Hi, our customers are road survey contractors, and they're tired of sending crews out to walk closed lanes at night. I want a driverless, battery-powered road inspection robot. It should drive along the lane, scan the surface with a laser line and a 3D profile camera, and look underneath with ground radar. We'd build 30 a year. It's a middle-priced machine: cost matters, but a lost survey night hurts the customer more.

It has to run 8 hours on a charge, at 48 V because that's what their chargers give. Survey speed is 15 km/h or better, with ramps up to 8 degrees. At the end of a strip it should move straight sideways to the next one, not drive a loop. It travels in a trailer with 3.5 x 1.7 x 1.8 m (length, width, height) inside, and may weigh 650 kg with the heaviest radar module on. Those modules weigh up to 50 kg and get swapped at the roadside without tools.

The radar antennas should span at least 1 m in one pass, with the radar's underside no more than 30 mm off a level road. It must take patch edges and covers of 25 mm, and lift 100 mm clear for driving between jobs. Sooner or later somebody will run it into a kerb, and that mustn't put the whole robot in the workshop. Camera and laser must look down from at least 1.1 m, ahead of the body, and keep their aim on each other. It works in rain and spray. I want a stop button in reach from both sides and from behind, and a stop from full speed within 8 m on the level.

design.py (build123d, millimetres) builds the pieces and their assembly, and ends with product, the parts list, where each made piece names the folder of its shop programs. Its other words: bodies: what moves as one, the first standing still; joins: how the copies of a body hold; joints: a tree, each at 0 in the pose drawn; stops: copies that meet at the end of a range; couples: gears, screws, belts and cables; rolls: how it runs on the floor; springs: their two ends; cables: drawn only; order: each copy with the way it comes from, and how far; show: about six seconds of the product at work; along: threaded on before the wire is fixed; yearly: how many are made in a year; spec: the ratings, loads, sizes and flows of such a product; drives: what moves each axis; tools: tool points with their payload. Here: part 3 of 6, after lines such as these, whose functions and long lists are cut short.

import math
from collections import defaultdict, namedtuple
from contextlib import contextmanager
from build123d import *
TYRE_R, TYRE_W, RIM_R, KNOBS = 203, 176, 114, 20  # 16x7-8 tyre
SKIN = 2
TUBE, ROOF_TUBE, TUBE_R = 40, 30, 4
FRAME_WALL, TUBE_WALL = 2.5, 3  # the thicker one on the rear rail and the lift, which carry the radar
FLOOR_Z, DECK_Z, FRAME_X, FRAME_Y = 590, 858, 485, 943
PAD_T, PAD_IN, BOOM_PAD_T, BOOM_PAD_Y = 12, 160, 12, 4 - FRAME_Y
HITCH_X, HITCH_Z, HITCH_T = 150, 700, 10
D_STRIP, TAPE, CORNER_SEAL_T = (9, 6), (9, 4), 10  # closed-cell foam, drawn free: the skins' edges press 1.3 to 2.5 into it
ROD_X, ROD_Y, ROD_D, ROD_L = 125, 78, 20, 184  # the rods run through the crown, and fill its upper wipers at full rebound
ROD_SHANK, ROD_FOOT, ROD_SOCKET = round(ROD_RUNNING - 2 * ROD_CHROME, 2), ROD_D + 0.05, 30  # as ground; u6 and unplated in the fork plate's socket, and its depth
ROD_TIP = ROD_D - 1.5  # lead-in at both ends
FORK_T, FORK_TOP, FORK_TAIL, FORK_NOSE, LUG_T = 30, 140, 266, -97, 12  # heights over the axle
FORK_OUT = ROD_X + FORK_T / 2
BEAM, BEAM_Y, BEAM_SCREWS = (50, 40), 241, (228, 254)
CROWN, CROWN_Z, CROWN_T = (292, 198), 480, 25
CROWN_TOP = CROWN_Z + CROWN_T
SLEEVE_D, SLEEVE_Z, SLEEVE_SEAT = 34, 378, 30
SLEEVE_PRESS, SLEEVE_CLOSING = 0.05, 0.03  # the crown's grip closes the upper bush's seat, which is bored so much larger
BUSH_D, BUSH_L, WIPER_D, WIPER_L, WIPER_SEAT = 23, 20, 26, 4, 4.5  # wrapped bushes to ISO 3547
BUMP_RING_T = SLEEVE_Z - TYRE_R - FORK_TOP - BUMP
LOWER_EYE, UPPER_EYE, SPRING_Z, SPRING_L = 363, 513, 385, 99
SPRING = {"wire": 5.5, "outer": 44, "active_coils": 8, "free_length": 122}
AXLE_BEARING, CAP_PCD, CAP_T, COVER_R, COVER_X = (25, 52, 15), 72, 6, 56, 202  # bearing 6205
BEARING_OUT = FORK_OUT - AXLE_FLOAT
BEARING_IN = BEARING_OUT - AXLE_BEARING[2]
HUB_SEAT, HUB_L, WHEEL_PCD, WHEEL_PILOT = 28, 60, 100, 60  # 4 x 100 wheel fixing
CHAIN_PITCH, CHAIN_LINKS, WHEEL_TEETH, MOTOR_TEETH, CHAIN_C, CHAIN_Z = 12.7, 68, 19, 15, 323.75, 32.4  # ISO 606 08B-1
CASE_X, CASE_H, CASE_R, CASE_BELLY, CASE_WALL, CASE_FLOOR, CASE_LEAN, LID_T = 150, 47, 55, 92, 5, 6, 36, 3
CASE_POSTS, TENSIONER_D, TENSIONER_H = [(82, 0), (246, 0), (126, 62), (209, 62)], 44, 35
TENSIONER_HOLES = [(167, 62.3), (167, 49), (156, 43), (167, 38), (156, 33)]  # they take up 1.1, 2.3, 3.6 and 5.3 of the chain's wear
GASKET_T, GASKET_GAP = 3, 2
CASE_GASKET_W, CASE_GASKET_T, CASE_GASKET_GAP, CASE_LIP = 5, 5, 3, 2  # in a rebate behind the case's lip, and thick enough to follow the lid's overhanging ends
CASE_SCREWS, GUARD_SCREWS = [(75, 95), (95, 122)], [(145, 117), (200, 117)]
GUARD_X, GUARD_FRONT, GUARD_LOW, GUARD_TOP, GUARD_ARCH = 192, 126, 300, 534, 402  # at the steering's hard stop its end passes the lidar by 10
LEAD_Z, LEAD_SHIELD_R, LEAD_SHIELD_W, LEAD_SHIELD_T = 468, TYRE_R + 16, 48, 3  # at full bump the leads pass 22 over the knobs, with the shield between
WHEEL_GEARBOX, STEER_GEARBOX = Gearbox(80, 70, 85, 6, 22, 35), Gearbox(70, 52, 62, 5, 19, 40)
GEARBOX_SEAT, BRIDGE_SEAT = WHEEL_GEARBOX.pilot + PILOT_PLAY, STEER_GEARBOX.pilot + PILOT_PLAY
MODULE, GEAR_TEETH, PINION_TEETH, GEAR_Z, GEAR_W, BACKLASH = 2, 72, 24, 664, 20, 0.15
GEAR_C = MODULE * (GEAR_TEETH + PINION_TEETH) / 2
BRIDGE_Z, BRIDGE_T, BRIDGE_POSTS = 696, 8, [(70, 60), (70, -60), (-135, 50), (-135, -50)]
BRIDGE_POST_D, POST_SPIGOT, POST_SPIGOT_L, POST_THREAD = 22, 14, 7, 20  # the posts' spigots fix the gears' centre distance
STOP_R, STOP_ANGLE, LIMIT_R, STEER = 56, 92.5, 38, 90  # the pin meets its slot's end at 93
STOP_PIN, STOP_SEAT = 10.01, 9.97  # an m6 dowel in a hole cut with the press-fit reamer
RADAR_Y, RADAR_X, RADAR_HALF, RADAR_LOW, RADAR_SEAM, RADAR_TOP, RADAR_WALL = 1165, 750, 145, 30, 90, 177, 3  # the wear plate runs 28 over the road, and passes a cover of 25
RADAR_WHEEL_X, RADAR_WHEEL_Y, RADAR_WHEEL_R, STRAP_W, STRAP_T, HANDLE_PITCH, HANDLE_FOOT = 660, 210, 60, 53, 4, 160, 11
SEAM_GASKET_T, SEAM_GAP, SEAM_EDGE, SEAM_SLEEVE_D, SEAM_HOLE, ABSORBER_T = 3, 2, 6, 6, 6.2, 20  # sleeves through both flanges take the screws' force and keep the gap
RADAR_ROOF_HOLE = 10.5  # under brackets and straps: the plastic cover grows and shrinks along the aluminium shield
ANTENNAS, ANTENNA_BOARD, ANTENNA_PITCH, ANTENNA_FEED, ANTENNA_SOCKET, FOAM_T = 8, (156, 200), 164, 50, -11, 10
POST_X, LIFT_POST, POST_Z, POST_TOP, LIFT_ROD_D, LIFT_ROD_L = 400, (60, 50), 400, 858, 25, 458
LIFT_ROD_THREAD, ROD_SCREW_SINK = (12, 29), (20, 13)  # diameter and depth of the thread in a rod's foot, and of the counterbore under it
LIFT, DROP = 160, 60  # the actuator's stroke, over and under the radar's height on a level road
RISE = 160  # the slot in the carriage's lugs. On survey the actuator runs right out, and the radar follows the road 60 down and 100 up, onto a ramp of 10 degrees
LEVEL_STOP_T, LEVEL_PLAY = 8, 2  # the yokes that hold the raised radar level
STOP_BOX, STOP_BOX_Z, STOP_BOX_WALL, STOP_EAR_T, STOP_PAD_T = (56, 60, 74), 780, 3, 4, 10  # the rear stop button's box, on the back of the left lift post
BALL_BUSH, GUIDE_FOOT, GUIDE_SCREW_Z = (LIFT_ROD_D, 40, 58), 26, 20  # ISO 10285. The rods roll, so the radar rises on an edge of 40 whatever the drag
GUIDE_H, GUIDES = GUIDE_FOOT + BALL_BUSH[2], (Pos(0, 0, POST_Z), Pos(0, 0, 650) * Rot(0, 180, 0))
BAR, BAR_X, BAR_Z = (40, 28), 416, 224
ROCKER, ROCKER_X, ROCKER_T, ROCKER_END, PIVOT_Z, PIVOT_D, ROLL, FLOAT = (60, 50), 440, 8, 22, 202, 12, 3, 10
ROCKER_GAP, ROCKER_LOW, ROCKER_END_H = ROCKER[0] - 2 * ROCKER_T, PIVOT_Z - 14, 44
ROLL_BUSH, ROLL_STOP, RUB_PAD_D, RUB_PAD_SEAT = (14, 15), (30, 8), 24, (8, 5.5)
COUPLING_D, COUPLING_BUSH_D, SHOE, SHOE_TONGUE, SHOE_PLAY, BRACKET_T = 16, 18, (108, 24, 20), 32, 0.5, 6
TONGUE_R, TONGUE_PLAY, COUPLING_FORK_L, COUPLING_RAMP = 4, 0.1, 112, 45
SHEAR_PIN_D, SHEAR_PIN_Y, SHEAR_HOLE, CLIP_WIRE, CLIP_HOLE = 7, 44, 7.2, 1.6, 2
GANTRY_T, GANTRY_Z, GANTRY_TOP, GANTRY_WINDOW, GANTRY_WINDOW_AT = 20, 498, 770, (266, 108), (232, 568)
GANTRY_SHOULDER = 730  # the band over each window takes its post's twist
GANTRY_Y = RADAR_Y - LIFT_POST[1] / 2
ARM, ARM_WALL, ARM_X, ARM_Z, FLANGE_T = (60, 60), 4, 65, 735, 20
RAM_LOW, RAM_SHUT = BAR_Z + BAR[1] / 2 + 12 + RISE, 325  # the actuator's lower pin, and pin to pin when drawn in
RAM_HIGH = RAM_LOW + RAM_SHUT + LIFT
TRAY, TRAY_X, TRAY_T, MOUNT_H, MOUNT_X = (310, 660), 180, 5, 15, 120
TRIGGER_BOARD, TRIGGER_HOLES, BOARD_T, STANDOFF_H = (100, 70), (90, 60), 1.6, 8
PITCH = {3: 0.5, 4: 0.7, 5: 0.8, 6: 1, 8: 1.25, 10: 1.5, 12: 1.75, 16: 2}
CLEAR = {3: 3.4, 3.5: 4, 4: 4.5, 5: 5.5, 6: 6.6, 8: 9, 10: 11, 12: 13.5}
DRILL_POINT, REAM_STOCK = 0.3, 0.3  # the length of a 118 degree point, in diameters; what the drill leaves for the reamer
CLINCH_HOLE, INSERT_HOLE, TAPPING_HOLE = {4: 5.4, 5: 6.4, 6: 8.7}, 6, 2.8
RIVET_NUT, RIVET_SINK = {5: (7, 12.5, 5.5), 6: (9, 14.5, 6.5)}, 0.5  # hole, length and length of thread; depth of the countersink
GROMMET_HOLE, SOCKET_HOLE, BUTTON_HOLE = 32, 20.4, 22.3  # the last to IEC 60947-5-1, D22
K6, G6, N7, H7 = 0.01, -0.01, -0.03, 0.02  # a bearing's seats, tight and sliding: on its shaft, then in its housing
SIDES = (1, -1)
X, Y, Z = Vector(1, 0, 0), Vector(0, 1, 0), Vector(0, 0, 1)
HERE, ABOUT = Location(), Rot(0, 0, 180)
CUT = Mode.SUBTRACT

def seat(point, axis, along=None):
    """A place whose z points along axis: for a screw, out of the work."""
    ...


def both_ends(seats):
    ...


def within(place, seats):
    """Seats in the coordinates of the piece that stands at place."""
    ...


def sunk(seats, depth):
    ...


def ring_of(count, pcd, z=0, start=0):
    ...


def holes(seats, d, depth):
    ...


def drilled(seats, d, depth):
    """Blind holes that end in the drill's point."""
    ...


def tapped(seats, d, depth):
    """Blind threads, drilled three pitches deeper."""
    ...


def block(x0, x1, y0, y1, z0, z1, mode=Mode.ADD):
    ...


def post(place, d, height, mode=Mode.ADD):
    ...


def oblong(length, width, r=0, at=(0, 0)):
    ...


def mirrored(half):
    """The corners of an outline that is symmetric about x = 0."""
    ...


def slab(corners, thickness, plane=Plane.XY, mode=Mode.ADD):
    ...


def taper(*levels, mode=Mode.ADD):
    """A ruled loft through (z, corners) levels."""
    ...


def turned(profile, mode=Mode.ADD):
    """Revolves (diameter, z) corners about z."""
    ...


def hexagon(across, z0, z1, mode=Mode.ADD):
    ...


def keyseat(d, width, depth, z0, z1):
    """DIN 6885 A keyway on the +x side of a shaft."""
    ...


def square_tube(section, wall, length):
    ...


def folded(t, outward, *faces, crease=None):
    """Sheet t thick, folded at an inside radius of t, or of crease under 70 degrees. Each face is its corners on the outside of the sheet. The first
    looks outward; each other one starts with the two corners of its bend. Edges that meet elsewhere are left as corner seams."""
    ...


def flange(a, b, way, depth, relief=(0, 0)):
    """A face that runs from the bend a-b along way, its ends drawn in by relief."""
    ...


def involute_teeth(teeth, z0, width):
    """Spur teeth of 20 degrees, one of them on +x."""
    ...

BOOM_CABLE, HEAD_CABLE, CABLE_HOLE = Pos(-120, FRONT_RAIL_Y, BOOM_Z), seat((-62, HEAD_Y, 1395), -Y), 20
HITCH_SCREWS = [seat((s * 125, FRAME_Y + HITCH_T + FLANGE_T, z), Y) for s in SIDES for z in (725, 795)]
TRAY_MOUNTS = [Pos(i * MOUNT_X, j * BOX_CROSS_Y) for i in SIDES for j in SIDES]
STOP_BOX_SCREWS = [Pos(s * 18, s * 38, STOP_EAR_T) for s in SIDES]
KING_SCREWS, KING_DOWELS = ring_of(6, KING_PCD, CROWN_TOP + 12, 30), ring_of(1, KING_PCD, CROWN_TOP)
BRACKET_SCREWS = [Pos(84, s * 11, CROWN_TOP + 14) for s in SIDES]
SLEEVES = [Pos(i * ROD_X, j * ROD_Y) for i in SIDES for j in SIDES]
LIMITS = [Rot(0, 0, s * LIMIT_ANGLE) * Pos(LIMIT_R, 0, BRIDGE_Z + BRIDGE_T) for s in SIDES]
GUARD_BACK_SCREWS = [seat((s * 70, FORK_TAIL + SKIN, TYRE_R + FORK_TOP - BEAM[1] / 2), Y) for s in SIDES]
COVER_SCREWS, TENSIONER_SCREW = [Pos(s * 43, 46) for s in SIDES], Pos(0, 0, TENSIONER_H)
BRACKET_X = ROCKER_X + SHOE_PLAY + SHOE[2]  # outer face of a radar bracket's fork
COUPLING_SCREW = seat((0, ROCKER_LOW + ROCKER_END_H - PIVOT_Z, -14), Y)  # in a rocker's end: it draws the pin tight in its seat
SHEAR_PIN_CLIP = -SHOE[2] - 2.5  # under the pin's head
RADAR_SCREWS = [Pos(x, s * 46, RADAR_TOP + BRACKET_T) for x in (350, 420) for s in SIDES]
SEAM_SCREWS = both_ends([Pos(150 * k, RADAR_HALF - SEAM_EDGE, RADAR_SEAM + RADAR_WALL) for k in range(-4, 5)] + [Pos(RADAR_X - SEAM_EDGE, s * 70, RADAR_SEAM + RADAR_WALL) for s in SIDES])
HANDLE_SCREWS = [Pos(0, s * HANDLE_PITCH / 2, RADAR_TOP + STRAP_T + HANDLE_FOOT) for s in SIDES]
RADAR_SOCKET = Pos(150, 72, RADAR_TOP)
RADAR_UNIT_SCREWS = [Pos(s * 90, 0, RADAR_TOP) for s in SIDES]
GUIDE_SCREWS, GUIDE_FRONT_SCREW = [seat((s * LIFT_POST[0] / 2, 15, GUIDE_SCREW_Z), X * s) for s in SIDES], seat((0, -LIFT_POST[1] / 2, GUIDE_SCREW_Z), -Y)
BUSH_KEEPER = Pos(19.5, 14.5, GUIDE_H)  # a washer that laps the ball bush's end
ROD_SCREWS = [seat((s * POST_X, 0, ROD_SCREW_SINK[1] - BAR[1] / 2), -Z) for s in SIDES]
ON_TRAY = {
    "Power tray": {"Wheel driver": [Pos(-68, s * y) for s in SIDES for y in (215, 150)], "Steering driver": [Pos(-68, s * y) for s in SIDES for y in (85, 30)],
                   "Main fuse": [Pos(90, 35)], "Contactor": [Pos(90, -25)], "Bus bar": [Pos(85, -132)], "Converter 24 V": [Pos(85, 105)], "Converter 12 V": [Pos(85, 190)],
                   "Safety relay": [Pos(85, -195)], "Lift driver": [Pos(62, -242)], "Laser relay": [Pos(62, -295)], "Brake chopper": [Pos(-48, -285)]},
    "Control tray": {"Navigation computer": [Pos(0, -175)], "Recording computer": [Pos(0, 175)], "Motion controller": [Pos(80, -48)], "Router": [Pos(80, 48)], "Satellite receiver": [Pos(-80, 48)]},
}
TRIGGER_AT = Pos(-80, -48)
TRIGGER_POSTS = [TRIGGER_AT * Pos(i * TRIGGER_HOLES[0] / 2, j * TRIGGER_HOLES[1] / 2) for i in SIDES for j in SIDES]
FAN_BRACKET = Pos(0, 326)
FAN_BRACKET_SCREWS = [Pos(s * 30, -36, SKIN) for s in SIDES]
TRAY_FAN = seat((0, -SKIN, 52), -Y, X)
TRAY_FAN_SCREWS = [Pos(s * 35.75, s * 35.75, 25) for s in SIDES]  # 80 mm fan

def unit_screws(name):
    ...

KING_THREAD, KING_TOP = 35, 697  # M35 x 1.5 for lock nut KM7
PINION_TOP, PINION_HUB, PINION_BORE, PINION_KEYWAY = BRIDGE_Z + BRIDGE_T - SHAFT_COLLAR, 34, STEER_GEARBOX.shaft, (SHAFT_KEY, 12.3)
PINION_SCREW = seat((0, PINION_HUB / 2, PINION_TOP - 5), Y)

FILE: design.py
def make_steering_pinion():
    with BuildPart() as pinion:
        involute_teeth(PINION_TEETH, GEAR_Z, GEAR_W + 2)
        post(Pos(0, 0, GEAR_Z), PINION_HUB, PINION_TOP - GEAR_Z)
        turned([(0, GEAR_Z), (PINION_BORE, GEAR_Z), (PINION_BORE, PINION_TOP - 0.5), (PINION_BORE + 1, PINION_TOP), (0, PINION_TOP)], CUT)
        block(0, PINION_KEYWAY[1], -PINION_KEYWAY[0] / 2, PINION_KEYWAY[0] / 2, GEAR_Z, PINION_TOP, CUT)
        holes([PINION_SCREW], 5, 10)
    return pinion.part


def make_steering_bridge():
    top = BRIDGE_Z + BRIDGE_T
    with BuildPart() as bridge:
        slab([(85, -75, 15), (85, 75, 15), (-150, 65, 15), (-150, -65, 15)], BRIDGE_T, Plane.XY.offset(BRIDGE_Z))
        with BuildSketch(Plane.XY.offset(BRIDGE_Z)):  # the stop pin's slot
            SlotArc(Edge.make_circle(STOP_R, start_angle=-STOP_ANGLE, end_angle=STOP_ANGLE), 11)
        extrude(amount=BRIDGE_T, mode=CUT)
        holes([Pos(0, 0, top)], 42, BRIDGE_T)
        holes([Pos(-GEAR_C, 0, top)], BRIDGE_SEAT, BRIDGE_T)
        holes([Pos(-GEAR_C, 0) * s for s in ring_of(4, STEER_GEARBOX.pcd, top, 45)], CLEAR[5], BRIDGE_T)
        holes([Pos(*at, top) for at in BRIDGE_POSTS], POST_SPIGOT, BRIDGE_T)
        holes(LIMITS, 8, BRIDGE_T)  # M8 x 1
    return bridge.part


def sleeve_of(outer, bore, length):
    with BuildPart() as sleeve:
        turned([(bore, 0), (outer, 0), (outer, length), (bore, length)])
    return sleeve.part


def make_bridge_post():
    length, spigot = BRIDGE_Z - FLOOR_Z - PAD_T, POST_SPIGOT - 0.02
    end = [(0, -POST_SPIGOT_L), (spigot - 1, -POST_SPIGOT_L), (spigot, 0.5 - POST_SPIGOT_L), (spigot, 0), (BRIDGE_POST_D - 0.6, 0), (BRIDGE_POST_D, 0.3)]
    with BuildPart() as pillar:
        turned(end + [(d, length - z) for d, z in reversed(end)])
        tapped([Pos(0, 0, length + POST_SPIGOT_L), seat((0, 0, -POST_SPIGOT_L), -Z)], 8, POST_THREAD)
    return pillar.part


# ---------------------------------------------------------------- suspension
def make_crown_plate():
    x, y = CROWN[0] / 2, CROWN[1] / 2
    side = [(x, -y, 20), (x, -26, 6), (100, -26, 12), (100, 26, 12), (x, 26, 6), (x, y, 20)]  # notched for the damper
    with BuildPart() as crown:
        slab(mirrored(side), CROWN_T, Plane.XY.offset(CROWN_Z))
        for s in SIDES:
            slab(oblong(170, 34, 10, (0, s * 71)), -12, Plane.XY.offset(CROWN_TOP), CUT)
        holes([s * Pos(0, 0, CROWN_TOP) for s in SLEEVES], SLEEVE_SEAT, CROWN_T)
        holes([Pos(0, 0, CROWN_TOP)], 40, CROWN_T)
        holes(sunk(KING_SCREWS, 12), 8, CROWN_T)
        holes(KING_DOWELS, 8, CROWN_T)
        holes(sunk(both_ends(BRACKET_SCREWS), 14), 6, CROWN_T)
        drilled(both_ends([seat((s * 11, y, CROWN_Z + CROWN_T / 2), Y) for s in SIDES]), 5, 6)
    return crown.part


def make_damper_bracket():
    z, eye = CROWN_TOP, UPPER_EYE
    with BuildPart() as bracket:
        slab([(66, z), (ROD_X - 7.2, z), (ROD_X - 7.2, eye + 18, 6.5), (ROD_X + 7.2, eye + 18, 6.5), (ROD_X + 7.2, z), (ROD_X + 15, z), (ROD_X + 15, eye + 24, 6), (100, eye + 24, 6), (100, z + 14, 6.5), (66, z + 14, 2)], 40, Plane.XZ.offset(-20))
        holes(BRACKET_SCREWS, CLEAR[6], 14)
        holes([seat((ROD_X + 15, 0, eye), X)], 8.2, 10)
        tapped([seat((ROD_X - 7.2, 0, eye), X)], 8, 15)
    return bracket.part


def make_guide_sleeve():
    spigot, upper = SLEEVE_SEAT + SLEEVE_PRESS, BUSH_D + SLEEVE_CLOSING
    mouth = [(WIPER_D + 0.6, 0), (WIPER_D, 0.3), (WIPER_D, WIPER_SEAT), (BUSH_D + 1, WIPER_SEAT), (BUSH_D, WIPER_SEAT + 0.5)]
    with BuildPart() as sleeve:
        turned([(SLEEVE_D - 2, SLEEVE_Z), (SLEEVE_D, SLEEVE_Z + 1), (SLEEVE_D, CROWN_Z), (spigot, CROWN_Z), (spigot, CROWN_TOP - 1.5), (spigot - 1, CROWN_TOP),
                *[(d + SLEEVE_CLOSING, CROWN_TOP - z) for d, z in mouth], (upper, CROWN_Z), (BUSH_D, CROWN_Z - 2), *[(d, SLEEVE_Z + z) for d, z in reversed(mouth)]])
    return sleeve.part


def make_guide_rod():
    """Its foot, under z = 0, is pressed into the fork plate at full section."""
    with BuildPart() as rod:
        turned([(0, -ROD_SOCKET), (ROD_TIP, -ROD_SOCKET), (ROD_FOOT, 1.5 - ROD_SOCKET), (ROD_FOOT, 0), (ROD_SHANK, 0), (ROD_SHANK, ROD_L - 1.5), (ROD_TIP, ROD_L), (0, ROD_L)])
    return rod.part


def make_bump_ring():
    return sleeve_of(32, ROD_D - 0.6, BUMP_RING_T)


DAMPER_ROD, SEAT_T = 10, 6


def make_spring_seat():
    with BuildPart() as collar:  # slotted, to slide in over the damper's rod
        turned([(DAMPER_ROD + 0.4, -SEAT_T), (44, -SEAT_T), (46, 1 - SEAT_T), (46, 0), (32.4, 0), (32.4, 3), (30.4, 4), (DAMPER_ROD + 0.4, 4)])
        block(0, 24, -DAMPER_ROD / 2 - 0.2, DAMPER_ROD / 2 + 0.2, -SEAT_T, 4, CUT)
    return collar.part


def make_suspension_spring():
    return sleeve_of(SPRING["outer"], SPRING["outer"] - 2 * SPRING["wire"], SPRING_L)


FORK_RODS = [seat((s * ROD_Y, FORK_TOP, 0), Y) for s in SIDES]

def make_fork_plate():
    """x toward the motor and y up, about the axle; the same piece stands on both sides of every wheel."""
    eye, top, half = LOWER_EYE - TYRE_R, FORK_TOP, FORK_T / 2
    with BuildPart() as fork:
        slab([(FORK_NOSE, top, 3), (FORK_NOSE, 102, 10), (-50, 50, 20), (-50, -50, 50), (50, -50, 50), (50, 52, 20), (130, top - BEAM[1], 20), (FORK_TAIL, top - BEAM[1], 3), (FORK_TAIL, top, 3)], FORK_T, Plane.XY.offset(-half))
        slab(mirrored([(18, top - 1), (18, top), (11, top, 7), (11, eye + 11, 11)]), LUG_T, Plane.XY.offset(-LUG_T / 2))
        slab([(8, 68, 7), (48, 68, 7), (48, 122, 7), (8, 122, 7)], FORK_T, Plane.XY.offset(-half), CUT)
        slab([(-8, 68, 7), (-8, 122, 7), (-60, 122, 7), (-60, 100, 7), (-36, 68, 7)], FORK_T, Plane.XY.offset(-half), CUT)
        holes([Pos(0, 0, half)], AXLE_BEARING[1] + H7, FORK_T)
        holes(ring_of(4, CAP_PCD, half, 45) + [Pos(*at, half) for at in CASE_SCREWS + GUARD_SCREWS], 6, FORK_T)
        holes([Pos(u, top - BEAM[1] / 2, half) for u in BEAM_SCREWS], CLEAR[8], FORK_T)
        holes([Pos(0, eye, half)], 8.2, FORK_T)
        holes([Pos(BEAM_Y, top - BEAM[1] / 2, half)], 8, FORK_T)
        holes(FORK_RODS, ROD_D, ROD_SOCKET - 1)
        drilled(FORK_RODS, ROD_D - REAM_STOCK, ROD_SOCKET - DRILL_POINT * (ROD_D - REAM_STOCK - ROD_TIP))  # the rod's tip stops on the drill's cone
        holes([Pos(s * ROD_Y, top - ROD_SOCKET - 5, half) for s in SIDES], 4, FORK_T)  # vents the sockets
    return fork.part


def make_fork_beam():
    half = ROD_X - FORK_T / 2
    with BuildPart() as beam:
        block(-half, half, -BEAM[0] / 2, BEAM[0] / 2, -BEAM[1] / 2, BEAM[1] / 2)
        tapped([seat((s * half, u - BEAM_Y, 0), X * s) for s in SIDES for u in BEAM_SCREWS], 8, 18)
        holes(dowels := [seat((s * half, 0, 0), X * s) for s in SIDES], 8, 12)
        drilled(dowels, 8 - REAM_STOCK, 12)
        tapped([seat((s.position.X, BEAM[0] / 2, 0), Y) for s in GUARD_BACK_SCREWS], 5, 12)
    return beam.part


# ---------------------------------------------------------------- wheel drive
SPROCKET_FACE, SPROCKET_L, TOOTH_W, END_WASHER_T = CASE_X + 8, 28, 7.2, 4
AXLE_END = SPROCKET_FACE + SPROCKET_L - 1
HUB_KEY, DRIVE_KEY = (8, 7, -25, 25), (8, 7, 2 - AXLE_END, -SPROCKET_FACE)


def make_axle():
    """Along z, with the sprocket's end at -z. Only the outboard bearing is tight on it; the end screw clamps sprocket, inboard bearing and hub to its collar"""
    tight, d, hub, end = AXLE_BEARING[0] + K6, AXLE_BEARING[0] + G6, HUB_SEAT - 0.02, FORK_OUT - 1
    with BuildPart() as axle:
        turned([(0, -AXLE_END), (d - 2, -AXLE_END), (d, 1 - AXLE_END), (d, 0.5 - HUB_L / 2), (hub, 2 - HUB_L / 2), (hub, HUB_L / 2), (33, HUB_L / 2),
                (33, BEARING_IN - 0.5), (32, BEARING_IN), (tight, BEARING_IN), (tight, end - 1), (tight - 2, end), (0, end)])
        keyseat(HUB_SEAT, HUB_KEY[0], 4, *HUB_KEY[2:])
        keyseat(d, DRIVE_KEY[0], 4, *DRIVE_KEY[2:])
        tapped([Pos(0, 0, end), seat((0, 0, -AXLE_END), -Z)], 8, 18)
    return axle.part


HUB_FACE, DISC_T, HUB_KEYWAY, SPACER = 6, 8, HUB_SEAT / 2 + 3.3, (32, 26)


def make_wheel_hub():
    half = HUB_L / 2
    with BuildPart() as hub:
        turned([(HUB_SEAT + 1, -half), (48, -half), (50, 1 - half), (50, -HUB_FACE - 3), (56, -HUB_FACE), (122, -HUB_FACE), (124, 1 - HUB_FACE), (124, HUB_FACE - 1), (122, HUB_FACE), (WHEEL_PILOT - 0.1, HUB_FACE),
                (WHEEL_PILOT - 0.1, 17), (50, 20), (50, half - 1), (48, half), (HUB_SEAT + 1, half), (HUB_SEAT, half - 0.5), (HUB_SEAT, 0.5 - half)])
        block(0, HUB_KEYWAY, -HUB_KEY[0] / 2, HUB_KEY[0] / 2, -half, half, CUT)
        holes(ring_of(4, WHEEL_PCD, HUB_FACE, 45), 10, 2 * HUB_FACE)
    return hub.part


def make_hub_spacer():
    return sleeve_of(*SPACER, BEARING_IN - HUB_L / 2)


def make_sprocket_spacer():
    return sleeve_of(*SPACER, SPROCKET_FACE - BEARING_OUT)


def case_outline(s, inset=0):
    """x from the axle to the motor; the belly lies on the side s."""
    r, belly = CASE_R - inset, CASE_BELLY - inset
    ends = [(-r, -r, r), (CHAIN_C + r, -r, r), (CHAIN_C + r, r * 0.6, r), (CHAIN_C - 44, belly, 25 - inset), (50, belly, 25 - inset), (-r, r * 0.6, r)]
    return [(x, s * y, radius) for x, y, radius in ends]


def in_case(s, at):
    """A point of the fork plate, on the chain case."""
    a = math.radians(CASE_LEAN)
    return at[0] * math.sin(a) + at[1] * math.cos(a), s * (at[0] * math.cos(a) - at[1] * math.sin(a))


def case_screws(s):
    bearing = [(CAP_PCD / 2 * math.cos(a), CAP_PCD / 2 * math.sin(a)) for a in (math.radians(45 + 90 * k) for k in range(4))]
    return [Pos(*in_case(s, at), CASE_FLOOR) for at in bearing + CASE_SCREWS]


GEARBOX_SCREWS = [Pos(CHAIN_C, 0) * s for s in ring_of(4, WHEEL_GEARBOX.pcd, CASE_FLOOR, 45)]


def chain_case(s):
    pad = CASE_X - FORK_OUT
    with BuildPart() as case:
        slab(case_outline(s), CASE_H - GASKET_GAP)
        slab(case_outline(s, CASE_LIP), CASE_GASKET_GAP, Plane.XY.offset(CASE_H - CASE_GASKET_GAP), CUT)
        slab(case_outline(s, CASE_WALL), CASE_H, Plane.XY.offset(CASE_FLOOR), CUT)
        post([Pos(x, s * y, CASE_FLOOR) for x, y in CASE_POSTS], 13, CASE_H - CASE_FLOOR)
        slab([(x, s * y, r) for x, y, r in ((-46, -46, 46), (60, -46, 30), (166, -6, 15), (186, 30, 10), (180, 74, 10), (60, 74, 30), (-46, 36, 46))], -pad)  # bears on the fork plate
        holes([Pos(0, 0, CASE_FLOOR)], 44, CASE_FLOOR + pad)
        holes([Pos(CHAIN_C, 0, CASE_FLOOR)], GEARBOX_SEAT, CASE_FLOOR)
        holes(case_screws(s) + GEARBOX_SCREWS, CLEAR[6], CASE_FLOOR + pad)
        tapped([Pos(x, s * y, CASE_FLOOR) for x, y in TENSIONER_HOLES], 6, 10)
        tapped([Pos(x, s * y, CASE_H) for x, y in CASE_POSTS], 5, 12)
    return case.part


def make_left_chain_case():
    return chain_case(1)


def make_right_chain_case():
    return chain_case(-1)


def make_chain_lid():
    with BuildPart() as lid:
        slab(case_outline(1), LID_T)
        holes([Pos(*at, LID_T) for at in CASE_POSTS], CLEAR[5], LID_T)
    return lid.part


def make_chain_gasket():
    edge = CASE_LIP + 0.3
    with BuildPart() as gasket:  # soft closed-cell EPDM (ASTM D1056 2A1), drawn free: the lid seats on the case's posts, and squeezes it all round
        slab(case_outline(1, edge), CASE_GASKET_T)
        slab(case_outline(1, edge + CASE_GASKET_W), CASE_GASKET_T, mode=CUT)
    return gasket.part


def make_chain_tensioner():
    with BuildPart() as puck:  # moves on to the next hole as the chain wears
        turned([(0, 0), (TENSIONER_D, 0), (TENSIONER_D, TENSIONER_H - 1), (TENSIONER_D - 2, TENSIONER_H), (0, TENSIONER_H)])
        holes([TENSIONER_SCREW], CLEAR[6], TENSIONER_H)
    return puck.part


def cover_outline(inset=0):
    r = COVER_R - inset
    return [(-r, -r, r), (r, -r, r), (r, r + 3, 6 - inset), (-r, r + 3, 6 - inset)]


def make_bearing_cap():
    with BuildPart() as cap:
        slab(cover_outline(), CAP_T)
        holes([Pos(0, 0, CAP_T)], 44, CAP_T)
        holes(ring_of(4, CAP_PCD, CAP_T, 45), CLEAR[6], CAP_T)
        holes(sunk(COVER_SCREWS, -CAP_T), 4, CAP_T)
    return cap.part


def make_hub_cover():
    high = COVER_X - FORK_OUT - CAP_T
    with BuildPart() as cover:
        slab(cover_outline(), high)
        fillet(cover.edges().group_by(Axis.Z)[-1], 2)
        slab(cover_outline(3), high - 3, mode=CUT)
        for s in SIDES:
            block(s * 36, s * (COVER_R - 2), 39, COVER_R + 1, 0, high - 2)
        holes(sunk(COVER_SCREWS, -high), CLEAR[4], high)
        holes(sunk(COVER_SCREWS, -high), 8, high - 6)
        holes([seat((0, COVER_R + 3, 8), Y)], 8, 4)  # the encoder's lead
    return cover.part


GUARD_CABLE = seat((0, GUARD_FRONT, 428), -Y)
LEAD_SHIELD_SCREWS = [seat((s * 32, GUARD_FRONT - LEAD_SHIELD_T, 436), -Y) for s in SIDES]


def guard(s):
    """The perforated front and the outboard end."""
    x, y, top, back = s * GUARD_X, GUARD_FRONT, GUARD_TOP - SKIN, FORK_TAIL
    front = [(x, y, GUARD_LOW), (x, y, top), (s * (2 - CASE_X), y, top), (s * (2 - CASE_X), y, GUARD_ARCH), (s * (FORK_OUT + 2), y, GUARD_ARCH), (s * (FORK_OUT + 2), y, GUARD_LOW)]
    with BuildPart() as sheet:
        add(folded(SKIN, -Y, front, [(x, y, GUARD_LOW), (x, y, top), (x, back - 3, top), (x, back, top - 3), (x, back, GUARD_LOW)]))
        holes([seat((s * (176 - 22 * i), y, 516 - 21 * j), -Y) for i in range(15) for j in range(7 if i < 2 else 5 if i < 4 else 2)], 9, SKIN)
        holes([GUARD_CABLE], GROMMET_HOLE, SKIN)
        holes(LEAD_SHIELD_SCREWS, CLINCH_HOLE[5], LEAD_SHIELD_T + SKIN)
        holes([seat((x, u, TYRE_R + v), X * s) for u, v in GUARD_SCREWS], CLEAR[6], SKIN)
    return sheet.part


def make_left_motor_guard():
    return guard(1)


def make_right_motor_guard():
    return guard(-1)


def guard_back(s):
    out, inboard, y = s * GUARD_X, s * (2 - CASE_X), FORK_TAIL + SKIN
    with BuildPart() as sheet:
        add(folded(SKIN, Y, [(out, y, GUARD_TOP), (inboard, y, GUARD_TOP), (inboard, y, GUARD_LOW), (out, y, GUARD_LOW)], flange((out, y, GUARD_TOP), (inboard, y, GUARD_TOP), -Y, y - GUARD_FRONT)))
        holes(GUARD_BACK_SCREWS, CLEAR[5], SKIN)
    return sheet.part


def make_left_guard_back():
    return guard_back(1)


def make_right_guard_back():
    return guard_back(-1)


def make_lead_shield():
    """A smooth trough that rides with the fork between the tread and the wheel's leads, and drains at both ends"""
    t, half, top = LEAD_SHIELD_T, LEAD_SHIELD_W / 2, GUARD_CABLE.position.Z + 22
    nose, tail = -45, 90  # the floor keeps its full thickness to both ends
    axle = seat((-half, 0, TYRE_R), X)
    with BuildPart() as shield:
        post(axle, 2 * (LEAD_SHIELD_R + t), 2 * half)
        block(-half, half, nose, tail, GUARD_ARCH, top, Mode.INTERSECT)
        for s in SIDES:
            slab([(nose, GUARD_ARCH), (GUARD_FRONT, GUARD_ARCH), (GUARD_FRONT, top), (CROWN[1] / 2, top - 8), (nose, top - 18, 6)], -s * t, Plane.YZ.offset(s * half))
        post(axle, 2 * LEAD_SHIELD_R, 2 * half, CUT)
        slab(mirrored([(40, GUARD_ARCH, 4), (40, top, 4)]), t, Plane.XZ.offset(-GUARD_FRONT))
        holes(sunk([GUARD_CABLE], -t), GROMMET_HOLE + 5, t)
        holes(LEAD_SHIELD_SCREWS, CLEAR[5], t)
    return shield.part


# ---------------------------------------------------------------- radar lift, drawn about the radar's middle
def make_lift_post():
    length = POST_TOP - POST_Z
    with BuildPart() as tube:
        square_tube(LIFT_POST, TUBE_WALL, length)
        holes([Pos(0, 0, -POST_Z - length / 2) * guide * s for guide in GUIDES for s in GUIDE_SCREWS] + [Pos(0, 0, -length / 2) * GUIDE_FRONT_SCREW], CLEAR[5], 4)
    return tube.part


def make_level_stop():
    """It straddles the rocker, and meets the raised radar's bracket fore and aft of it"""
    low, notch = RADAR_TOP + BRACKET_T + LIFT + LEVEL_PLAY, POST_Z + 32
    with BuildPart() as yoke:
        slab(mirrored([(33, notch, 6), (33, low), (60, low), (60, notch + 38, 10)]), LEVEL_STOP_T, Plane.YZ)
    return yoke.part


def make_stop_pad():
    with BuildPart() as pad:
        slab(oblong(LIFT_POST[0], STOP_BOX[1] + 40, 4), -STOP_PAD_T)
        holes(sunk(STOP_BOX_SCREWS, STOP_EAR_T), 5, STOP_PAD_T)
    return pad.part


def make_stop_box():
    """Its open back is bedded on the pad in sealant, which is left out; the button's cable leaves downward"""
    width, height, depth = STOP_BOX
    with BuildPart() as box:
        slab(oblong(width, height, 6), depth)
        fillet(box.edges().group_by(Axis.Z)[-1], 2)
        slab(oblong(width, height + 32, 6), STOP_EAR_T)
        slab(oblong(width - 2 * STOP_BOX_WALL, height - 2 * STOP_BOX_WALL, 3), depth - STOP_BOX_WALL, mode=CUT)
        holes([Pos(0, 0, depth)], BUTTON_HOLE, STOP_BOX_WALL)
        holes(STOP_BOX_SCREWS, CLEAR[5], STOP_EAR_T)
        holes([seat((0, height / 2, depth - 63), Y)], 8, STOP_BOX_WALL + 1)
    return box.part


def make_lift_guide():
    with BuildPart() as guide:
        slab(oblong(LIFT_POST[0] - 6.3, LIFT_POST[1] - 6.3, 3), GUIDE_H)
        holes([Pos(0, 0, GUIDE_H)], BALL_BUSH[1] + H7, BALL_BUSH[2])
        holes([Pos(0, 0, GUIDE_H)], LIFT_ROD_D + 2, GUIDE_H)
        tapped(sunk(GUIDE_SCREWS, 3.15), 5, 15)
        tapped([BUSH_KEEPER], 4, 9)
        holes([GUIDE_FRONT_SCREW], 5, LIFT_POST[1] / 2)
    return guide.part


def make_lift_rod():
    """Shafting, sold hardened to 60 HRC, ground to h6 and hard chromed. It stands on z = 0, and is held by two flats while its screw is tightened; they stay under the ball bush when the radar is raised."""
    d = LIFT_ROD_D
    with BuildPart() as rod:
        turned([(0, 0), (d - 1, 0), (d, 0.5), (d, LIFT_ROD_L - 1.5), (d - 1.2, LIFT_ROD_L), (0, LIFT_ROD_L)])
        tapped([seat((0, 0, 0), -Z)], *LIFT_ROD_THREAD)
        for s in SIDES:
            block(s * 11, s * d, -d, d, 6, 20, CUT)
    return rod.part


def make_gantry_plate():
    x = POST_X + 10
    with BuildPart() as plate:
        slab(mirrored([(x, GANTRY_Z, 6), (x, GANTRY_SHOULDER, 10), (150, GANTRY_TOP + 10, 20), (30, GANTRY_TOP + 10, 20), (30, RAM_HIGH + 20, 8)]), GANTRY_T)
        for s in SIDES:
            slab(oblong(GANTRY_WINDOW[0], GANTRY_WINDOW[1], 28, (s * GANTRY_WINDOW_AT[0], GANTRY_WINDOW_AT[1])), GANTRY_T, mode=CUT)
        slab(oblong(70, 70, 6, (0, 560)), GANTRY_T, mode=CUT)
        holes([Pos(s.position.X, s.position.Z, GANTRY_T) for s in HITCH_SCREWS[::2]], 22, GANTRY_T)  # lets a driver through
    return plate.part


def make_gantry_liner():
    length, height = GANTRY_WINDOW[0] - 0.6, GANTRY_WINDOW[1] - 0.6
    with BuildPart() as liner:
        slab(oblong(length, height, 27.7), -GANTRY_T - 10)
        slab(oblong(length + 16, height + 16, 35.7), 2)
        slab(oblong(length - 6, height - 6, 24.7), -GANTRY_T - 12, Plane.XY.offset(2), CUT)
    return liner.part


FLANGE_Y = FRAME_Y + HITCH_T + FLANGE_T


def make_lift_arm():
    with BuildPart() as arm:
        square_tube(ARM, ARM_WALL, GANTRY_Y - GANTRY_T - FLANGE_Y)
        holes([seat((0, -ARM[1] / 2, 0), -Y)], 4, ARM_WALL)
    return arm.part


def make_lift_flange():
    with BuildPart() as plate:
        slab(oblong(2 * HITCH_X - 2, 110, 8, (0, 760)), FLANGE_T, Plane.XZ.offset(-FLANGE_Y))
        holes(HITCH_SCREWS, CLEAR[10], FLANGE_T)
    return plate.part


RAM_LUG_T, RAM_LUG_X, RAM_PIN, RAM_PIN_HOLE, RAM_SLOT = 8, 10.2, (8, 60), 8.4, 8.6
SLOT_LUG_X = RAM_PIN[1] / 2 - RAM_LUG_T - 0.4  # the lugs pass the actuator's tube; the pin's shoulder is longer than they are wide, so its nut leaves them free


def ram_lug(reach):
    slab([(-reach, -12), (12, -12, 11), (12, 12, 11), (-reach, 12)], RAM_LUG_T)


def make_upper_ram_lug():
    with BuildPart() as lug:
        ram_lug(RADAR_Y - GANTRY_Y)
        holes([Pos(0, 0, RAM_LUG_T)], RAM_PIN_HOLE, RAM_LUG_T)
    return lug.part


def make_lower_ram_lug():
    with BuildPart() as lug:
        ram_lug(RAM_LOW - BAR_Z - BAR[1] / 2)
        slab(oblong(RISE + RAM_PIN[0] + 0.04, RAM_SLOT, RAM_SLOT / 2, (-RISE / 2, 0)), RAM_LUG_T, mode=CUT)
    return lug.part


def make_coupling_pin():
    """The rocker's end face is z = 0. It stays in the rocker when the radar is changed"""
    d, neck = COUPLING_D - 0.03, SHOE[2] + 2 * SHOE_PLAY
    with BuildPart() as pin:
        turned([(0, -ROCKER_END), (d - 2, -ROCKER_END), (d, 1 - ROCKER_END), (d, neck), (22, neck), (22, neck + 3), (20, neck + 4), (0, neck + 4)])
        holes([COUPLING_SCREW], 5, ROCKER_END_H)
    return pin.part


def make_coupling_shoe():
    """It is balanced on its pin, so that it stays level for the radar's fork"""
    with BuildPart() as shoe:
        slab(oblong(*SHOE[:2], 8), SHOE[2] - BRACKET_T - SHOE_PLAY)
        slab(oblong(SHOE_TONGUE, SHOE[1], TONGUE_R), SHOE[2])
        holes([Pos(0, 0, SHOE[2])], COUPLING_BUSH_D, SHOE[2])
        holes([Pos(s * SHEAR_PIN_Y, 0, SHOE[2]) for s in SIDES], SHEAR_HOLE, SHOE[2])
    return shoe.part


def make_shear_pin():
    tip = SHEAR_PIN_CLIP - 5
    with BuildPart() as pin:
        turned([(0, tip), (SHEAR_PIN_D - 2, tip), (SHEAR_PIN_D, tip + 1), (SHEAR_PIN_D, 0), (12, 0), (12, 5), (0, 5)])
        holes([seat((SHEAR_PIN_D / 2, 0, SHEAR_PIN_CLIP), X)], CLIP_HOLE, SHEAR_PIN_D)
    return pin.part


ROLL_PIN = seat((0, ROCKER[0] / 2, BAR_Z), Y, X)
RUB_PADS = [seat((i * (BAR_X - RUB_PAD_D / 2), j * BAR[0] / 2, 0), Y * j, X) for i in SIDES for j in SIDES]


def make_cross_bar():
    with BuildPart() as bar:
        block(-BAR_X, BAR_X, -BAR[0] / 2, BAR[0] / 2, -BAR[1] / 2, BAR[1] / 2)
        holes(ROD_SCREWS, CLEAR[LIFT_ROD_THREAD[0]], BAR[1])  # their play takes up the welded posts' spacing
        holes(sunk(ROD_SCREWS, -ROD_SCREW_SINK[1]), *ROD_SCREW_SINK)
        holes(within(Pos(0, 0, BAR_Z), [ROLL_PIN]), ROLL_BUSH[0], ROCKER[0])
        drilled(RUB_PADS, *RUB_PAD_SEAT)
    return bar.part


def make_rub_pad():
    d, length, head = RUB_PAD_SEAT[0] + 0.1, RUB_PAD_SEAT[1] - 0.5, (ROCKER_GAP - BAR[0]) / 2 - 0.2
    with BuildPart() as pad:  # its head passes the radar's drag from the rocker to the cross bar, right at a lift rod
        turned([(0, -length), (d - 1, -length), (d, 0.5 - length), (d, 0), (RUB_PAD_D, 0), (RUB_PAD_D, head - 1), (RUB_PAD_D - 2, head), (0, head)])
    return pad.part


def make_rocker_cheek():
    with BuildPart() as cheek:
        slab(mirrored([(ROCKER_X, ROCKER_LOW), (ROCKER_X, ROCKER_LOW + ROCKER[1])]), ROCKER_T)
        holes([Pos(0, BAR_Z, ROCKER_T)], PIVOT_D, ROCKER_T)
    return cheek.part


def make_rocker_end():
    with BuildPart() as end:
        slab(oblong(ROCKER_GAP, ROCKER_END_H, at=(0, ROCKER_LOW + ROCKER_END_H / 2 - PIVOT_Z)), -ROCKER_END)
        holes([HERE], COUPLING_D, ROCKER_END)
        holes([COUPLING_SCREW], CLEAR[5], COUPLING_SCREW.position.Y)
    return end.part


def make_roll_stop():
    with BuildPart() as stop:  # ties the cheeks together under the cross bar
        slab(oblong(ROLL_STOP[0], ROCKER_GAP), ROLL_STOP[1])
    return stop.part


# ---------------------------------------------------------------- radar
def radar_plan(inset):
    return oblong(2 * (RADAR_X - inset), 2 * (RADAR_HALF - inset), 60 - inset)


RADAR_FLANGE = 12
TRAY_PAN, COVER_PAN = (21, RADAR_LOW, RADAR_SEAM - SEAM_GAP), (41, RADAR_TOP, RADAR_SEAM)  # a pan's closed face: how far in from the edge, how high; the height of its rim


def radar_hollow(inset, z, rim):
    """The room in a pan, from its closed face to the seam."""
    way = math.copysign(RADAR_WALL, rim - z)
    lean = math.atan2(inset - RADAR_FLANGE, abs(rim - z) - RADAR_WALL)
    wall = RADAR_WALL * (1 / math.cos(lean) - math.tan(lean))
    with BuildPart() as hollow:
        taper((z + way, radar_plan(inset + wall)), (rim, radar_plan(RADAR_FLANGE + wall)))
        fillet([e for e in hollow.edges() if abs(e.center().Z - z - way) < 0.1], 4)
    return hollow.part


def radar_shell(inset, z, rim):
    way = math.copysign(RADAR_WALL, rim - z)
    with BuildPart() as pan:
        taper((z, radar_plan(inset)), (rim - way, radar_plan(RADAR_FLANGE)))
        fillet([e for e in pan.edges() if abs(e.center().Z - z) < 0.1], 6.5)
        slab(radar_plan(0), -way, Plane.XY.offset(rim))
        add(radar_hollow(inset, z, rim), mode=CUT)
    return pan.part


def make_radar_tray():
    with BuildPart() as tray:
        add(radar_shell(*TRAY_PAN))
        holes(SEAM_SCREWS, SEAM_HOLE, 2 * RADAR_WALL + SEAM_GAP)
    return tray.part


def make_radar_gasket():
    with BuildPart() as gasket:  # closed-cell EPDM, drawn free: the flanges squeeze it by a third, with 110 N at each screw
        slab(radar_plan(0), SEAM_GASKET_T)
        slab(radar_plan(RADAR_FLANGE + 2), SEAM_GASKET_T, mode=CUT)
        holes(sunk(SEAM_SCREWS, RADAR_SEAM), SEAM_SLEEVE_D, SEAM_GASKET_T)
    return gasket.part


RADAR_ROOF_SCREWS = both_ends(sunk(RADAR_SCREWS, BRACKET_T) + [Pos(RADAR_WHEEL_X, 0) * s for s in sunk(HANDLE_SCREWS, STRAP_T + HANDLE_FOOT)])


def make_radar_cover():
    with BuildPart() as cover:
        add(radar_shell(*COVER_PAN))
        holes(RADAR_ROOF_SCREWS, RADAR_ROOF_HOLE, RADAR_WALL)
        holes(RADAR_UNIT_SCREWS, CLEAR[5], RADAR_WALL)
        holes([RADAR_SOCKET], SOCKET_HOLE, RADAR_WALL)
        holes(SEAM_SCREWS, SEAM_HOLE, RADAR_WALL)
    return cover.part


SHIELD_X, SHIELD_Y, SHIELD_TOP, SHIELD_H, SEPTUM_FLANGE = 680, 95, RADAR_TOP - RADAR_WALL, 120, 24
SEPTUM_SCREWS = [seat((s * SHIELD_X, 14, z), X * s) for s in SIDES for z in (75, 150)]


def make_radar_shield():
    roof = [(*c[:2], SHIELD_TOP) for c in oblong(2 * SHIELD_X, 2 * SHIELD_Y)]
    with BuildPart() as shield:
        add(folded(SKIN, Z, roof, *[flange(roof[k - 1], roof[k], -Z, SHIELD_H) for k in range(4)]))
        holes(RADAR_ROOF_SCREWS, CLINCH_HOLE[6], RADAR_WALL + SKIN)
        holes(RADAR_UNIT_SCREWS, CLEAR[5], RADAR_WALL + SKIN)
        holes([RADAR_SOCKET], SOCKET_HOLE, RADAR_WALL + SKIN)
        holes(SEPTUM_SCREWS, CLEAR[4], SKIN)
    return shield.part


def make_radar_septum():
    """It screens the row of senders from the row of receivers, and is notched for the radar unit"""
    x, y, low, top, notch = SHIELD_X - SKIN, -SKIN / 2, SHIELD_TOP - SHIELD_H, SHIELD_TOP - 2 * SKIN, RADAR_UNIT[0] / 2 + 2
    half = [(x, low), (x, top), (notch, top), (notch, top - RADAR_UNIT[2])]
    with BuildPart() as septum:
        add(folded(SKIN, -Y, [(u, y, z) for u, z in mirrored(half)], *[flange((s * x, y, low), (s * x, y, top), Y, SEPTUM_FLANGE) for s in SIDES]))
        holes(SEPTUM_SCREWS, CLINCH_HOLE[4], 2 * SKIN)
    return septum.part


def make_radar_absorber():
    with BuildPart() as foam:  # carbon-loaded; it lies on a row of bow-ties, and damps the echo from the shield
        slab(oblong(ANTENNAS * ANTENNA_PITCH - 8, 82, 4), ABSORBER_T)
        holes([Pos((k - (ANTENNAS - 1) / 2) * ANTENNA_PITCH, 0, ABSORBER_T) for k in range(ANTENNAS)], 40, ABSORBER_T)
    return foam.part


def make_radar_liner():
    with BuildPart() as foam:
        slab(radar_plan(TRAY_PAN[0] + 10), FOAM_T)
    return foam.part


def make_wear_plate():
    with BuildPart() as plate:
        slab(radar_plan(TRAY_PAN[0] + 8), 2)
    return plate.part


def make_antenna_board():
    with BuildPart() as board:  # one sending and one receiving bow-tie
        slab(oblong(*ANTENNA_BOARD, 4), BOARD_T)
    return board.part


def make_radar_bracket():
    with BuildPart() as bracket:
        slab([(x, s * 62, 6) for x, s in ((332, -1), (BRACKET_X + 8, -1), (BRACKET_X + 8, 1), (332, 1))], BRACKET_T, Plane.XY.offset(RADAR_TOP))
        holes(RADAR_SCREWS, CLEAR[6], BRACKET_T)
    return bracket.part


def make_coupling_fork():
    """x runs to the rear and y up, about the pin. It opens upward: its ramps lead the shoe's tongue down to where the shear pins' holes line up, and cannot hold it once they shear"""
    foot, top, end = RADAR_TOP + BRACKET_T - PIVOT_Z, SHOE[1] / 2, COUPLING_FORK_L / 2
    floor, ramp = -top - TONGUE_PLAY, math.radians(COUPLING_RAMP)
    flat = SHOE_TONGUE / 2 - TONGUE_R + (TONGUE_R + TONGUE_PLAY) * math.tan(ramp / 2)
    with BuildPart() as fork:
        slab(mirrored([(end, foot), (end, top, 8), (flat + (top - floor) / math.tan(ramp), top, 8), (flat, floor, TONGUE_R)]), -BRACKET_T)
        holes([Pos(s * SHEAR_PIN_Y, 0) for s in SIDES], SHEAR_HOLE, BRACKET_T)
    return fork.part


STRAP_KNEE, STRAP_TOE, CHEEK_DEPTH = 140, (218, 137), 22  # over the cover the cheeks bear 41 MPa, with a module of 50 kg at 2.5 g. They stand above the strap, so that the cover's top stays level


def make_wheel_strap():
    x, top = STRAP_W / 2, RADAR_TOP + STRAP_T
    with BuildPart() as strap:
        add(folded(STRAP_T, Z, [(*c[:2], top) for c in oblong(STRAP_W, 2 * STRAP_KNEE)],
                   *[[(-x, s * STRAP_KNEE, top), (x, s * STRAP_KNEE, top), (x, s * STRAP_TOE[0], STRAP_TOE[1]), (-x, s * STRAP_TOE[0], STRAP_TOE[1])] for s in SIDES]))
        holes(sunk(HANDLE_SCREWS, HANDLE_FOOT), CLEAR[6], STRAP_T)
    return strap.part


def make_wheel_cheek():
    y, z, top = RADAR_WHEEL_Y, RADAR_WHEEL_R, RADAR_TOP + 1 + CHEEK_DEPTH
    half = [(108, RADAR_TOP + 1, 4), (RADAR_HALF + 8, RADAR_SEAM + 6, 10), (y - 14, z - 22, 14), (y + 22, z - 16, 16), (STRAP_TOE[0] + 6, STRAP_TOE[1] + 2, 12), (STRAP_KNEE + 2, top, 20)]
    with BuildPart() as cheek:
        slab(mirrored(half), STRAP_T)
        holes([Pos(s * y, z, STRAP_T) for s in SIDES], 12.4, STRAP_T)
    return cheek.part


# ---------------------------------------------------------------- electronics
def tray_plate(name):
    slab(oblong(*TRAY, 8), -TRAY_T)
    holes(TRAY_MOUNTS, CLEAR[6], TRAY_T)
    holes(sunk([at * s for unit, places in ON_TRAY[name].items() for at in places for s in unit_screws(unit)], 3), 4, TRAY_T)
    holes(sunk([FAN_BRACKET * s for s in FAN_BRACKET_SCREWS], SKIN), 4, TRAY_T)


def make_power_tray():
    with BuildPart() as tray:
        tray_plate("Power tray")
    return tray.part


def make_control_tray():
    with BuildPart() as tray:
        tray_plate("Control tray")
        holes(TRIGGER_POSTS, 3, TRAY_T)
    return tray.part


def make_fan_bracket():
    with BuildPart() as bracket:
        add(folded(SKIN, Y, [(-45, 0, 0), (45, 0, 0), (45, 0, 97), (-45, 0, 97)], flange((-45, 0, 0), (45, 0, 0), -Y, 45)))
        holes([TRAY_FAN], 76, SKIN)
        holes([TRAY_FAN * s for s in sunk(TRAY_FAN_SCREWS, 25)], CLINCH_HOLE[4], SKIN)
        holes(FAN_BRACKET_SCREWS, CLEAR[4], SKIN)
    return bracket.part


def make_trigger_board():
    with BuildPart() as board:
        slab(oblong(*TRIGGER_BOARD, 3), BOARD_T)
        holes(sunk(within(TRIGGER_AT, TRIGGER_POSTS), -BOARD_T), 3.2, BOARD_T)
    return board.part


# ---------------------------------------------------------------- bought: fasteners
def screw_shank(d, length):
    turned([(0, -length), (d - 1.2, -length), (d, 0.6 - length), (d, 0), (0, 0)])

def make_cap_screw(d, length):
    head = {3: 5.5, 4: 7, 5: 8.5, 6: 10, 8: 13, 10: 16, 12: 18}[d]
    with BuildPart() as screw:
        screw_shank(d, length)
        post(HERE, head, d)
        hexagon({3: 2.5, 4: 3, 5: 4, 6: 5, 8: 6, 10: 8, 12: 10}[d], 0.45 * d, d, CUT)
    return screw.part


def make_button_screw(d, length):
    with BuildPart() as screw:
        screw_shank(d, length)
        turned([(0, 0), (1.9 * d, 0), (1.9 * d, 0.08 * d), (1.5 * d, 0.35 * d), (0.8 * d, 0.55 * d), (0, 0.55 * d)])
        hexagon(0.6 * d, 0.2 * d, d, CUT)
    return screw.part


def make_flanged_screw():
    with BuildPart() as screw:
        screw_shank(4, 16)
        turned([(0, 0), (9.4, 0), (9.4, 0.8), (7, 0.8), (3.4, 2.2), (0, 2.2)])
        hexagon(2.5, 0.8, 3, CUT)
    return screw.part


def make_tapping_screw(d, length):
    with BuildPart() as screw:
        turned([(0, -length), (0.7, -length), (d, 2.8 - length), (d, 0), (6.6, 0), (6.6, 1.7), (4.5, 2.9), (0, 2.9)])
    return screw.part


def make_wheel_bolt():
    with BuildPart() as bolt:
        screw_shank(10, 20)
        hexagon(16, 0, 6.4)
    return bolt.part


def make_set_screw():
    with BuildPart() as screw:
        screw_shank(5, 8)
        hexagon(2.5, -2.3, 0, CUT)
    return screw.part


SHOULDER_SCREW = {8: (6, 11, 4.58, 2.6, 13, 5.5, 3.3), 12: (10, 16, 7.91, 3, 18, 8, 4.9)}  # ISO 7379: thread and length, neck and length, head and height, socket's depth


def make_shoulder_screw(d, shoulder):
    """The shoulder's end is z = 0."""
    thread, length, neck, neck_l, head, height, socket = SHOULDER_SCREW[d]
    top, tip, edge = shoulder + height, 0.6 * PITCH[thread], 0.04 * head
    with BuildPart() as screw:
        turned([(0, -length), (thread - 2 * tip, -length), (thread, tip - length), (thread, -neck_l), (neck, -neck_l), (neck, 0), (0.94 * d, 0), (d, 0.03 * d), (d, shoulder - 2),
                (0.94 * d, shoulder - 2), (0.94 * d, shoulder), (head, shoulder), (head, top - edge), (head - 2 * edge, top), (0, top)])
        hexagon(d / 2, top - socket, top, CUT)
    return screw.part


def make_stop_pin():
    with BuildPart() as pin:
        turned([(0, 0), (8.93, 0), (STOP_PIN, 2), (STOP_PIN, 40, 0.8), (0, 40)])
    return pin.part


def make_r_clip():
    """DIN 11024; the pin runs along z, and the straight leg along x."""
    grip, loop, bend, y = (SHEAR_PIN_D + CLIP_WIRE) / 2 + 0.05, 2.4 * CLIP_WIRE, 2 * CLIP_WIRE, 3.2 * CLIP_WIRE
    x = math.sqrt((grip + bend) ** 2 - y ** 2)
    back = -x - math.sqrt((bend + loop) ** 2 - (y - loop) ** 2)
    f, g, tip = loop / (loop + bend), grip / (grip + bend), 36 + back - loop - CLIP_WIRE / 2
    with BuildPart() as clip:
        with BuildLine() as wire:
            Line((tip, 0), (back, 0))
            a = TangentArc((back, 0), (back + f * (-x - back), loop + f * (y - loop)), tangent=(-1, 0))
            b = TangentArc(a @ 1, (-g * x, g * y), tangent=a % 1)
            c = TangentArc(b @ 1, (g * x, g * y), tangent=b % 1)
            TangentArc(c @ 1, (x + 0.77 * bend, y - 0.64 * bend), tangent=c % 1)
        with BuildSketch(Plane((tip, 0, 0), z_dir=-X)):
            Circle(CLIP_WIRE / 2)
        sweep(path=wire.line)
    return clip.part


def make_nut(d, across_flats, height):
    with BuildPart() as nut:
        hexagon(across_flats, 0, height)
        post(HERE, d, height, CUT)
    return nut.part


def make_flanged_nut():
    with BuildPart() as nut:
        hexagon(7, 0, 5.7)
        post(HERE, 9.5, 1)
        post(HERE, 4, 5.7, CUT)
    return nut.part


def make_clinch_nut(d, shank, body, height):
    with BuildPart() as nut:
        turned([(d, -0.9), (shank, -0.9), (shank, 0), (body, 0), (body, height), (d, height)])
    return nut.part


def make_rivet_nut(d):
    """The collar that forms behind the wall when it is set is left out"""
    hole, length, thread = RIVET_NUT[d]
    with BuildPart() as nut:
        turned([(d + 0.6, 0), (hole + 2 * RIVET_SINK, 0), (hole, -RIVET_SINK), (hole, -length), (d, -length), (d, thread - length), (d + 0.6, thread - length)])
    return nut.part


def make_insert():
    """It is set with heat; its knurls are left out"""
    with BuildPart() as insert:
        turned([(5, -8), (6, -8), (6, 0), (5, 0)])
    return insert.part


def make_dowel(d, length):
    with BuildPart() as pin:
        turned([(0, 0), (d - 1.6, 0), (d, 0.8), (d, length - 0.8), (d - 1.6, length), (0, length)])
    return pin.part


def parallel_key(width, height, z0, z1, floor):
    slab(oblong(width - 0.02, z1 - z0 - 0.1, width / 2 - 0.01, (0, (z0 + z1) / 2)), height, Plane.YZ.offset(floor))


def make_key(size, floor):
    with BuildPart() as key:
        parallel_key(*size, floor)
    return key.part


def make_standoff(d, across_flats, length, stud, thread):
    with BuildPart() as standoff:
        hexagon(across_flats, 0, length)
        screw_shank(d, stud)
        holes([Pos(0, 0, length)], d, thread)
    return standoff.part


def make_lock_nut():
    with BuildPart() as nut:
        turned([(KING_THREAD, 0), (44, 0), (52, 2), (52, 8), (KING_THREAD, 8)])
        with Locations(*ring_of(4, 52, 4)):
            Box(4, 5, 8, mode=CUT)
    return nut.part


def make_rubber_mount():
    with BuildPart() as mount:
        post(HERE, 25, MOUNT_H)
        screw_shank(6, 18)
        holes([Pos(0, 0, MOUNT_H)], 6, 8)
    return mount.part


# Plugs and cable bushes hold by moulded ribs, which are left out
def make_post_plug():
    with BuildPart() as plug:
        slab(oblong(*LIFT_POST, TUBE_R), 3)
        slab(oblong(LIFT_POST[0] - 5.96, LIFT_POST[1] - 5.96, 1.5), -12)
        slab(oblong(LIFT_POST[0] - 11, LIFT_POST[1] - 11, 1), -12, mode=CUT)
    return plug.part


def make_cable_bush(length):
    d = CABLE_HOLE + 0.04
    with BuildPart() as bush:
        turned([(17, -length), (d, -length), (d, 0), (23, 0), (23, 1), (18, 1), (17, 0)])
    return bush.part


def make_d_strip(length):
    half = D_STRIP[0] / 2
    with BuildPart() as strip:
        with BuildSketch(Plane.XZ):
            with BuildLine():
                Line((-half, 0), (half, 0))
                ThreePointArc((half, 0), (0, D_STRIP[1]), (-half, 0))
            make_face()
        extrude(amount=length / 2, both=True)
    return strip.part
